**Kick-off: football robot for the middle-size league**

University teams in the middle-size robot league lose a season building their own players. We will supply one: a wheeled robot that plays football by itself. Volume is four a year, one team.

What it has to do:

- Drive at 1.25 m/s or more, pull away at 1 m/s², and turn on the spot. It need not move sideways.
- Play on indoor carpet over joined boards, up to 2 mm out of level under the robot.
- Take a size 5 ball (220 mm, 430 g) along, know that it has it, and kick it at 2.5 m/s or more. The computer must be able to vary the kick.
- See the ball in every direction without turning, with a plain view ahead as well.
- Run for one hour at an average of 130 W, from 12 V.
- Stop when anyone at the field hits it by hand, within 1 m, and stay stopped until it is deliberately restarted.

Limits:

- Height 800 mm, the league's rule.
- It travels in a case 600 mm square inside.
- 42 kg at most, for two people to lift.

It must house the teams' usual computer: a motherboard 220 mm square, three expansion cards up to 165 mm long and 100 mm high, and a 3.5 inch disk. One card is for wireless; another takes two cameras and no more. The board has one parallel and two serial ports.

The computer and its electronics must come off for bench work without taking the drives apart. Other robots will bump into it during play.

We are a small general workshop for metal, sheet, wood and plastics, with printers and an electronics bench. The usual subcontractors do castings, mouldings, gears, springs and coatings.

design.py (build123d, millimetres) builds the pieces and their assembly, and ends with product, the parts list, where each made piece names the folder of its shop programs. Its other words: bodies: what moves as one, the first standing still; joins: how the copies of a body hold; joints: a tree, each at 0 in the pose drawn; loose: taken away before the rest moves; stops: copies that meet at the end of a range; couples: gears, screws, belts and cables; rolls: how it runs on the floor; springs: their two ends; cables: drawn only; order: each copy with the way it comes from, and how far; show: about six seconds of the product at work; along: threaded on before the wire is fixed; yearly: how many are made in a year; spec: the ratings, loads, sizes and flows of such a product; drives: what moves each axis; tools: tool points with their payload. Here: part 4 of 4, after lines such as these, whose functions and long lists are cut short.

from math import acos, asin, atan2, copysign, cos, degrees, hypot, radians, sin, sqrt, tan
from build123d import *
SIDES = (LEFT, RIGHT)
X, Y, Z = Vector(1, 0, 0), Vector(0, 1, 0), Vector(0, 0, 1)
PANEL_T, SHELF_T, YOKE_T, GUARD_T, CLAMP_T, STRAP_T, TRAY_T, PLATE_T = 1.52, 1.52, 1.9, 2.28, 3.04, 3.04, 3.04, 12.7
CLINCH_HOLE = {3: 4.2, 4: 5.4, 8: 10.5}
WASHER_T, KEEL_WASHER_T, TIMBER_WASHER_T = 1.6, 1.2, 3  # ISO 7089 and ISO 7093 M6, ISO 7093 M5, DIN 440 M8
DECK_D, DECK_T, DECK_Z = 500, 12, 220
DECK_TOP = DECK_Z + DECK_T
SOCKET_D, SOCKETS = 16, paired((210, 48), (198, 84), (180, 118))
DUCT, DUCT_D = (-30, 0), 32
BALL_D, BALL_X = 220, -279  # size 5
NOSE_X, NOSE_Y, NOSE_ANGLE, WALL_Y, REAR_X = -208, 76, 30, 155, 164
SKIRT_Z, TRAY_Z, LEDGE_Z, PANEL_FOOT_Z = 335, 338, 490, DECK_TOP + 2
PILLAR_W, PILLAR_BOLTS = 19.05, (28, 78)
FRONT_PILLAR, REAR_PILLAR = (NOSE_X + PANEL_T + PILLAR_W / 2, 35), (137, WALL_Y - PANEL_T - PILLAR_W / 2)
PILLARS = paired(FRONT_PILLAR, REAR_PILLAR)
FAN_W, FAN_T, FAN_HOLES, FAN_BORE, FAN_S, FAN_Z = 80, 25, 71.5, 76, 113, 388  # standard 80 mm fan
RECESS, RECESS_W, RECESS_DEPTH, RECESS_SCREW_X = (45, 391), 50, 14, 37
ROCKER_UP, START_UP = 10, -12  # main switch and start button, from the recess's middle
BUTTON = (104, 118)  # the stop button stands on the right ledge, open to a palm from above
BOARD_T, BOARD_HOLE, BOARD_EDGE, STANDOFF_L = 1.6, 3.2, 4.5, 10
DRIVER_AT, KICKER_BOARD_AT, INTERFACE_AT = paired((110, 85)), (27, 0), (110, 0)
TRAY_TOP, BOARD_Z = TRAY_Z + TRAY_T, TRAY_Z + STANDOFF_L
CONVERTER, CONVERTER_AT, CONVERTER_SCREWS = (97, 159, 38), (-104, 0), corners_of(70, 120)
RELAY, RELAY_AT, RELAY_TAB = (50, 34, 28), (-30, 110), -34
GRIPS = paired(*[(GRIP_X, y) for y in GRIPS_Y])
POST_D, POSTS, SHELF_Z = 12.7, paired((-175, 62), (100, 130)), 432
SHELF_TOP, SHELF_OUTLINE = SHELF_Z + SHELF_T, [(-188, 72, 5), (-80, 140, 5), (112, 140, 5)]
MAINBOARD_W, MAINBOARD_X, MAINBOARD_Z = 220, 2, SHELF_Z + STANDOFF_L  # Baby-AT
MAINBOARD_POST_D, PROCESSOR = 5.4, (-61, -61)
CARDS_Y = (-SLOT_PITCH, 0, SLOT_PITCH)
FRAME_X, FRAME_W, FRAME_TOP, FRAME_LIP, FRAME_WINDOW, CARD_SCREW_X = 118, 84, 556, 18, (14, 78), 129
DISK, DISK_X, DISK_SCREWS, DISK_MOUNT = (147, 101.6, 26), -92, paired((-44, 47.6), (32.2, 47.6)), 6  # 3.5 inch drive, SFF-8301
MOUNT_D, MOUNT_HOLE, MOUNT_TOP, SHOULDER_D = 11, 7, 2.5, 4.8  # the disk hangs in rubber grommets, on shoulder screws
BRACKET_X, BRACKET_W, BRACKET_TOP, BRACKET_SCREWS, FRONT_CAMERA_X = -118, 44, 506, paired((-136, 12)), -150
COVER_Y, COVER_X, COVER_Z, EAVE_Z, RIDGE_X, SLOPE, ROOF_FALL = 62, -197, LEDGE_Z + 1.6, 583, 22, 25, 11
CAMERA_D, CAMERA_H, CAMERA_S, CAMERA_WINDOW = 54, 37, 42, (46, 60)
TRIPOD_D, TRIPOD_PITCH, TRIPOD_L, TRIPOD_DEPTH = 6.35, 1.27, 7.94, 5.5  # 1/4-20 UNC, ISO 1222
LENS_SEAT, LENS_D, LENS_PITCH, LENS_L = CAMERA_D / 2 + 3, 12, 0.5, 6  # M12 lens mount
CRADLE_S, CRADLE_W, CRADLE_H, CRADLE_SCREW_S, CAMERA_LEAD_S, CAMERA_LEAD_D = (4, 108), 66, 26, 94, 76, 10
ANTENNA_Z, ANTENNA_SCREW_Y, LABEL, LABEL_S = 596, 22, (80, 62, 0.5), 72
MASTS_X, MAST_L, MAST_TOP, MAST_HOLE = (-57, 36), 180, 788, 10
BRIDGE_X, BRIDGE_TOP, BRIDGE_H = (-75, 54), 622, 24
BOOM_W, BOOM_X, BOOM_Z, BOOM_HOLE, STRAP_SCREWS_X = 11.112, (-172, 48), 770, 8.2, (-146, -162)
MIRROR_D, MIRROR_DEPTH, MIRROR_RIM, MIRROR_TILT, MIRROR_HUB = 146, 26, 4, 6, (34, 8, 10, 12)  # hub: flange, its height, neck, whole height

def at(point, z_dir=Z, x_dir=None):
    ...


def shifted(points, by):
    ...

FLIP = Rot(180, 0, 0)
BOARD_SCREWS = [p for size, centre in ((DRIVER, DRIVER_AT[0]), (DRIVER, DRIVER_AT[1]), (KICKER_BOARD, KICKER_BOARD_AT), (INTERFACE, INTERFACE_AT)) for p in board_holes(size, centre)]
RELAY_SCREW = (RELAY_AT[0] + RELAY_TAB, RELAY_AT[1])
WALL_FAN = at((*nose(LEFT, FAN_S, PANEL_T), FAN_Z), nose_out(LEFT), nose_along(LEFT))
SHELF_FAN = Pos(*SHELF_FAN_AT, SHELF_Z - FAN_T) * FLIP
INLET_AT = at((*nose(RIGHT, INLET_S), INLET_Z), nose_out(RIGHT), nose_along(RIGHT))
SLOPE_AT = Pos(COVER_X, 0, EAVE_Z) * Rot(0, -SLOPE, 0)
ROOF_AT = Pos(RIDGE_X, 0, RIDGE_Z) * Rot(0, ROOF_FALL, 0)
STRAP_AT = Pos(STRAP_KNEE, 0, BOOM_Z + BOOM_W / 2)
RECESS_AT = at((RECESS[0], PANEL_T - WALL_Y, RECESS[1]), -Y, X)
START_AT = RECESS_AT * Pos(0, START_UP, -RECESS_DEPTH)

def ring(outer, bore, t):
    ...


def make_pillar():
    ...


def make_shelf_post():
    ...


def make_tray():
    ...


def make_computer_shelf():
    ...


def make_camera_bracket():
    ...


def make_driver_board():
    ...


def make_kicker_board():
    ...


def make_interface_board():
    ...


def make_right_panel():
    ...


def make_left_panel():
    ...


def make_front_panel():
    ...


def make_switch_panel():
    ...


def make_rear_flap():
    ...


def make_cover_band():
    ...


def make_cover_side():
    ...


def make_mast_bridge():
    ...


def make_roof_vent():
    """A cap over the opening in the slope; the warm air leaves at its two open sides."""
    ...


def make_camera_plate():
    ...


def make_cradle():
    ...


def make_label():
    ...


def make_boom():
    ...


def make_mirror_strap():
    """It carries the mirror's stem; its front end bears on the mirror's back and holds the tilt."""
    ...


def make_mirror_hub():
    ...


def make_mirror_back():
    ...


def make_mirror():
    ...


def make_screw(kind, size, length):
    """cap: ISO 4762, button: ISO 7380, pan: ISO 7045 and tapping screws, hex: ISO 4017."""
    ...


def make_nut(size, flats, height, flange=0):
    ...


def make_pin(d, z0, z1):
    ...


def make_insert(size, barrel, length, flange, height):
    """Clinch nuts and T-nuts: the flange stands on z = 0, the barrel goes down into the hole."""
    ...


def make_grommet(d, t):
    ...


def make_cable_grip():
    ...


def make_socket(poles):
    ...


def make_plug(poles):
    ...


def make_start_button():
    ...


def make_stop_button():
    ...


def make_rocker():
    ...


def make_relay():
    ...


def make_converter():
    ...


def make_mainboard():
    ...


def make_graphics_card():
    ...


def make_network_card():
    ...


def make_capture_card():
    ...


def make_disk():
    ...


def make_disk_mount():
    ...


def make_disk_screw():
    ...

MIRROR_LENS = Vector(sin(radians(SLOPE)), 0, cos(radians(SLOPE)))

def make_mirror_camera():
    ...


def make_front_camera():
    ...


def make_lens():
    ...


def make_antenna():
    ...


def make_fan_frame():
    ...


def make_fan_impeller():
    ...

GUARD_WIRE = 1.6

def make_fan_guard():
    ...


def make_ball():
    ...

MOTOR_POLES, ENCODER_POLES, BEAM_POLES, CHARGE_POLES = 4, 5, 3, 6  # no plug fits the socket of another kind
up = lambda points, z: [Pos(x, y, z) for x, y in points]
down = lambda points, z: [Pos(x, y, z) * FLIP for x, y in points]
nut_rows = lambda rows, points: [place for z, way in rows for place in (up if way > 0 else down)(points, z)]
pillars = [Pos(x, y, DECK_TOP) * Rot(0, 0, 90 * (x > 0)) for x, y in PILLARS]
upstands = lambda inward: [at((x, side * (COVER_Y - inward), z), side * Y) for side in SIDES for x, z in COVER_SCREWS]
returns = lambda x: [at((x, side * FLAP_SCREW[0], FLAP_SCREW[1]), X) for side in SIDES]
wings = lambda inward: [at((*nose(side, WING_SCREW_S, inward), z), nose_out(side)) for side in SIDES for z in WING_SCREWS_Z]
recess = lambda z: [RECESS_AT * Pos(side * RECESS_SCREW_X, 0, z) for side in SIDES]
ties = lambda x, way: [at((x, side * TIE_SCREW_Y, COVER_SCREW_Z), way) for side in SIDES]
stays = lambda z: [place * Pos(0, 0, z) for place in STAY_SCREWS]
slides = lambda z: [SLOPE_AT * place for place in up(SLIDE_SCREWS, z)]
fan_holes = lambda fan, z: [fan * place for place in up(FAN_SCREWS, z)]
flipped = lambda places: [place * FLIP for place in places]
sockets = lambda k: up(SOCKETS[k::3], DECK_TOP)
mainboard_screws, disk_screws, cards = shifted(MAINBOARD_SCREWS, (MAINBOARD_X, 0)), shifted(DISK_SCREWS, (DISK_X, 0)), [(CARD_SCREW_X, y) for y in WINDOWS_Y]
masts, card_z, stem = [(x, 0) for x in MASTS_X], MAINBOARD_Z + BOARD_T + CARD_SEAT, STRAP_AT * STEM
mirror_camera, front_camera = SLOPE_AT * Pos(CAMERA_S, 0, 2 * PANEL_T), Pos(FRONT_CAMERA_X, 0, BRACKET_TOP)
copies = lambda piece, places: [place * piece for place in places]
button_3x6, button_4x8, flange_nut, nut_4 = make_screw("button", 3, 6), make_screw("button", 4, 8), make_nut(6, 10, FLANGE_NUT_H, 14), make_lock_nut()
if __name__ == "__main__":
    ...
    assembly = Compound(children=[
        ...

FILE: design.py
        *copies(make_socket(ENCODER_POLES), sockets(1)),  # Encoder socket
        *copies(make_plug(ENCODER_POLES), sockets(1)),  # Encoder plug
        *copies(make_socket(BEAM_POLES), sockets(2)),  # Beam socket
        *copies(make_plug(BEAM_POLES), sockets(2)),  # Beam plug
        *copies(make_nut(SOCKET_D, 19, 3), down(SOCKETS, DECK_Z) + down([BUTTON], LEDGE_Z - PANEL_T) + [place * Pos(0, 0, -PANEL_T) * FLIP for place in (INLET_AT, START_AT)]),  # Panel nut
        Pos(*DUCT, DECK_Z) * make_grommet(DUCT_D, DECK_T),  # Deck grommet-1

        *copies(make_pillar(), pillars),  # Pillar
        *copies(make_screw("button", 6, 25), down(PILLARS, DECK_Z - WASHER_T)),  # Pillar screw
        Pos(0, 0, TRAY_Z) * make_tray(),  # Tray-1
        Pos(*DUCT, TRAY_Z) * make_grommet(DUCT_D, TRAY_T),  # Tray grommet-1
        *copies(make_cable_grip(), up(GRIPS, TRAY_Z)),  # Cable grip
        *copies(make_screw("button", 6, 16), up(PILLARS, TRAY_TOP)),  # Tray screw
        *copies(ring(CLINCH_HOLE[3], 3, STANDOFF_L), up(BOARD_SCREWS, TRAY_Z)),  # Standoff
        *copies(ring(MAINBOARD_POST_D, 3, STANDOFF_L), up(mainboard_screws, SHELF_Z)),  # Motherboard standoff
        *copies(make_driver_board(), up(DRIVER_AT, BOARD_Z)),  # Driver board
        Pos(*KICKER_BOARD_AT, BOARD_Z) * make_kicker_board(),  # Kicker board-1
        Pos(*INTERFACE_AT, BOARD_Z) * make_interface_board(),  # Interface board-1
        *copies(button_3x6, up(BOARD_SCREWS, BOARD_Z + BOARD_T) + up(mainboard_screws, MAINBOARD_Z + BOARD_T) + up(cards, FRAME_TOP + 0.8)),  # Board screw
        Pos(*CONVERTER_AT, TRAY_TOP) * make_converter(),  # Converter-1
        *copies(make_screw("pan", 3, 8), down(shifted(CONVERTER_SCREWS, CONVERTER_AT), TRAY_Z)),  # Unit screw
        Pos(*RELAY_AT, TRAY_TOP) * make_relay(),  # Relay-1
        *copies(button_4x8, up([RELAY_SCREW], TRAY_TOP + 2) + up(BRACKET_SCREWS, SHELF_TOP + SHELF_T)),  # Inner screw
        *copies(make_shelf_post(), up(POSTS, TRAY_TOP)),  # Shelf post
        *copies(make_screw("button", 5, 12), down(POSTS, TRAY_Z) + up(POSTS, SHELF_TOP)),  # Post screw
        Pos(0, 0, SHELF_Z) * make_computer_shelf(),  # Computer shelf-1
        *copies(make_insert(3, CLINCH_HOLE[3], 0.9, 6.3, 1.5), down(cards, FRAME_TOP - SHELF_T)),  # Card nut
        Pos(MAINBOARD_X, 0, MAINBOARD_Z) * make_mainboard(),  # Motherboard-1
        Pos(0, CARDS_Y[0], card_z) * make_graphics_card(),  # Graphics card-1
        Pos(0, CARDS_Y[1], card_z) * make_network_card(),  # Network card-1
        Pos(0, CARDS_Y[2], card_z) * make_capture_card(),  # Capture card-1
        Pos(DISK_X, 0, SHELF_Z - DISK_MOUNT) * make_disk(),  # Disk-1
        *copies(make_disk_mount(), up(disk_screws, SHELF_Z)),  # Disk mount
        *copies(make_disk_screw(), up(disk_screws, SHELF_TOP + MOUNT_TOP)),  # Disk screw
        Pos(BRACKET_X, 0, SHELF_TOP) * make_camera_bracket(),  # Camera bracket-1
        front_camera * make_front_camera(),  # Front camera-1

        Pos(0, 0, 0) * make_left_panel(),  # Left panel-1
        Pos(0, 0, 0) * make_right_panel(),  # Right panel-1
        Pos(0, 0, 0) * make_front_panel(),  # Front panel-1
        Pos(REAR_X, 0, 0) * make_rear_flap(),  # Rear flap-1
        RECESS_AT * make_switch_panel(),  # Switch panel-1
        RECESS_AT * Pos(0, ROCKER_UP, -RECESS_DEPTH) * make_rocker(),  # Main switch-1
        START_AT * make_start_button(),  # Start button-1
        Pos(*BUTTON, LEDGE_Z) * make_stop_button(),  # Stop button-1
        INLET_AT * make_socket(CHARGE_POLES),  # Charging socket-1
        *copies(make_insert(4, CLINCH_HOLE[4], 0.9, 7.9, 2), flipped(upstands(2 * PANEL_T) + returns(REAR_X - PANEL_T) + wings(2 * PANEL_T) + recess(-PANEL_T))
                + down([RELAY_SCREW], TRAY_Z) + down(BRACKET_SCREWS, SHELF_Z) + ties(COVER_X + 2 * PANEL_T, X) + ties(REAR_X - PANEL_T, -X) + flipped(stays(-TRAY_T) + slides(-PANEL_T))),  # Clinch nut
        *copies(button_4x8, upstands(0) + returns(REAR_X + PANEL_T) + wings(0) + recess(PANEL_T) + ties(COVER_X, -X) + ties(REAR_X + PANEL_T, X)),  # Panel screw
        *copies(button_4x8, stays(PANEL_T)),  # Flap screw
        *copies(make_screw("hex", 5, 12), [at((NOSE_X, side * FRONT_PILLAR[1], DECK_TOP + z), -X) for side in SIDES for z in PILLAR_BOLTS]),  # Panel bolt
        *copies(make_screw("hex", 5, 12), [at((REAR_PILLAR[0], side * WALL_Y, DECK_TOP + z), side * Y) for side in SIDES for z in PILLAR_BOLTS]),  # Panel bolt
        *copies(make_fan_frame(), [WALL_FAN, SHELF_FAN]),  # Fan frame
        *copies(make_fan_impeller(), [WALL_FAN, SHELF_FAN]),  # Fan impeller
        *copies(make_fan_guard(), [WALL_FAN * Pos(0, 0, PANEL_T), SHELF_FAN]),  # Fan guard
        *copies(make_screw("pan", 4, 35), fan_holes(WALL_FAN, PANEL_T + GUARD_WIRE) + flipped(fan_holes(SHELF_FAN, -FAN_T - SHELF_T))),  # Fan screw
        *copies(nut_4, flipped(fan_holes(WALL_FAN, -FAN_T)) + fan_holes(SHELF_FAN, GUARD_WIRE)),  # Fan nut

        Pos(0, 0, 0) * make_cover_band(),  # Cover band-1
        *copies(make_cover_side(), [at((0, y, 0), -Y, X) for y in (PANEL_T - COVER_Y, COVER_Y)]),  # Cover side
        Pos(0, 0, BRIDGE_TOP) * make_mast_bridge(),  # Mast bridge-1
        ROOF_AT * Pos(LABEL_S, 0, 0) * make_label(),  # Roof label-1
        at((REAR_X, 0, ANTENNA_Z), X, Y) * make_antenna(),  # Antenna-1
        *copies(button_3x6, [at((REAR_X - PANEL_T, side * ANTENNA_SCREW_Y, ANTENNA_Z), -X) for side in SIDES]),  # Board screw
        SLOPE_AT * make_roof_vent(),  # Roof vent-1
        SLOPE_AT * make_camera_plate(),  # Camera plate-1
        *copies(button_4x8, slides(PANEL_T)),  # Slide screw
        SLOPE_AT * Pos(0, 0, PANEL_T) * make_cradle(),  # Camera cradle-1
        SLOPE_AT * Pos(CRADLE_SCREW_S, 0, 2 * PANEL_T) * make_screw("button", 4, 10),  # Cradle screw-1
        SLOPE_AT * Pos(CRADLE_SCREW_S, 0, 0) * FLIP * nut_4,  # Cradle nut-1
        mirror_camera * make_mirror_camera(),  # Mirror camera-1
        mirror_camera * at(CAMERA_H * Z + LENS_SEAT * MIRROR_LENS, MIRROR_LENS) * make_lens(),  # Wide lens-1
        front_camera * at(CAMERA_H * Z - LENS_SEAT * X, -X) * make_lens(),  # Lens-1
        SLOPE_AT * Pos(CAMERA_LEAD_S, 0, 0) * make_grommet(CAMERA_LEAD_D, 2 * PANEL_T),  # Camera grommet-1
        *copies(make_screw("button", TRIPOD_D, TRIPOD_L), [mirror_camera * Pos(0, 0, -2 * PANEL_T) * FLIP, front_camera * Pos(0, 0, -SHELF_T - WASHER_T) * FLIP]),  # Camera screw
        front_camera * Pos(0, 0, -SHELF_T) * FLIP * ring(12, 6.4, WASHER_T),  # Camera washer-1
        *copies(make_insert(8, CLINCH_HOLE[8], 1.4, 12.7, 5.5), up(masts, BRIDGE_TOP)),  # Bridge nut
        *copies(make_pin(8, -MAST_L, 0), up(masts, MAST_TOP)),  # Mirror post
        *copies(make_nut(8, 13, 6.8), nut_rows([(BRIDGE_TOP - TRAY_T, -1), (BOOM_Z - BOOM_W / 2, -1), (BOOM_Z + BOOM_W / 2, 1)], masts)),  # Post nut
        Pos(0, 0, BOOM_Z) * make_boom(),  # Boom-1
        STRAP_AT * make_mirror_strap(),  # Mirror strap-1
        *copies(make_screw("pan", 3, 10), up([(x, 0) for x in STRAP_SCREWS_X], BOOM_Z + BOOM_W / 2 + STRAP_T)),  # Strap screw
        stem * Pos(0, 0, STRAP_T) * make_screw("cap", 5, 25),  # Mirror screw-1
        stem * Pos(0, 0, -MIRROR_HUB[3]) * make_mirror_hub(),  # Mirror hub-1
        stem * Pos(0, 0, -MIRROR_HUB[3] - SHELF_T) * make_mirror_back(),  # Mirror back-1
        stem * Pos(0, 0, -MIRROR_HUB[3] - SHELF_T) * make_mirror(),  # Mirror-1
        Pos(BALL_X, 0, BALL_D / 2) * make_ball(),  # Ball-1
    ])
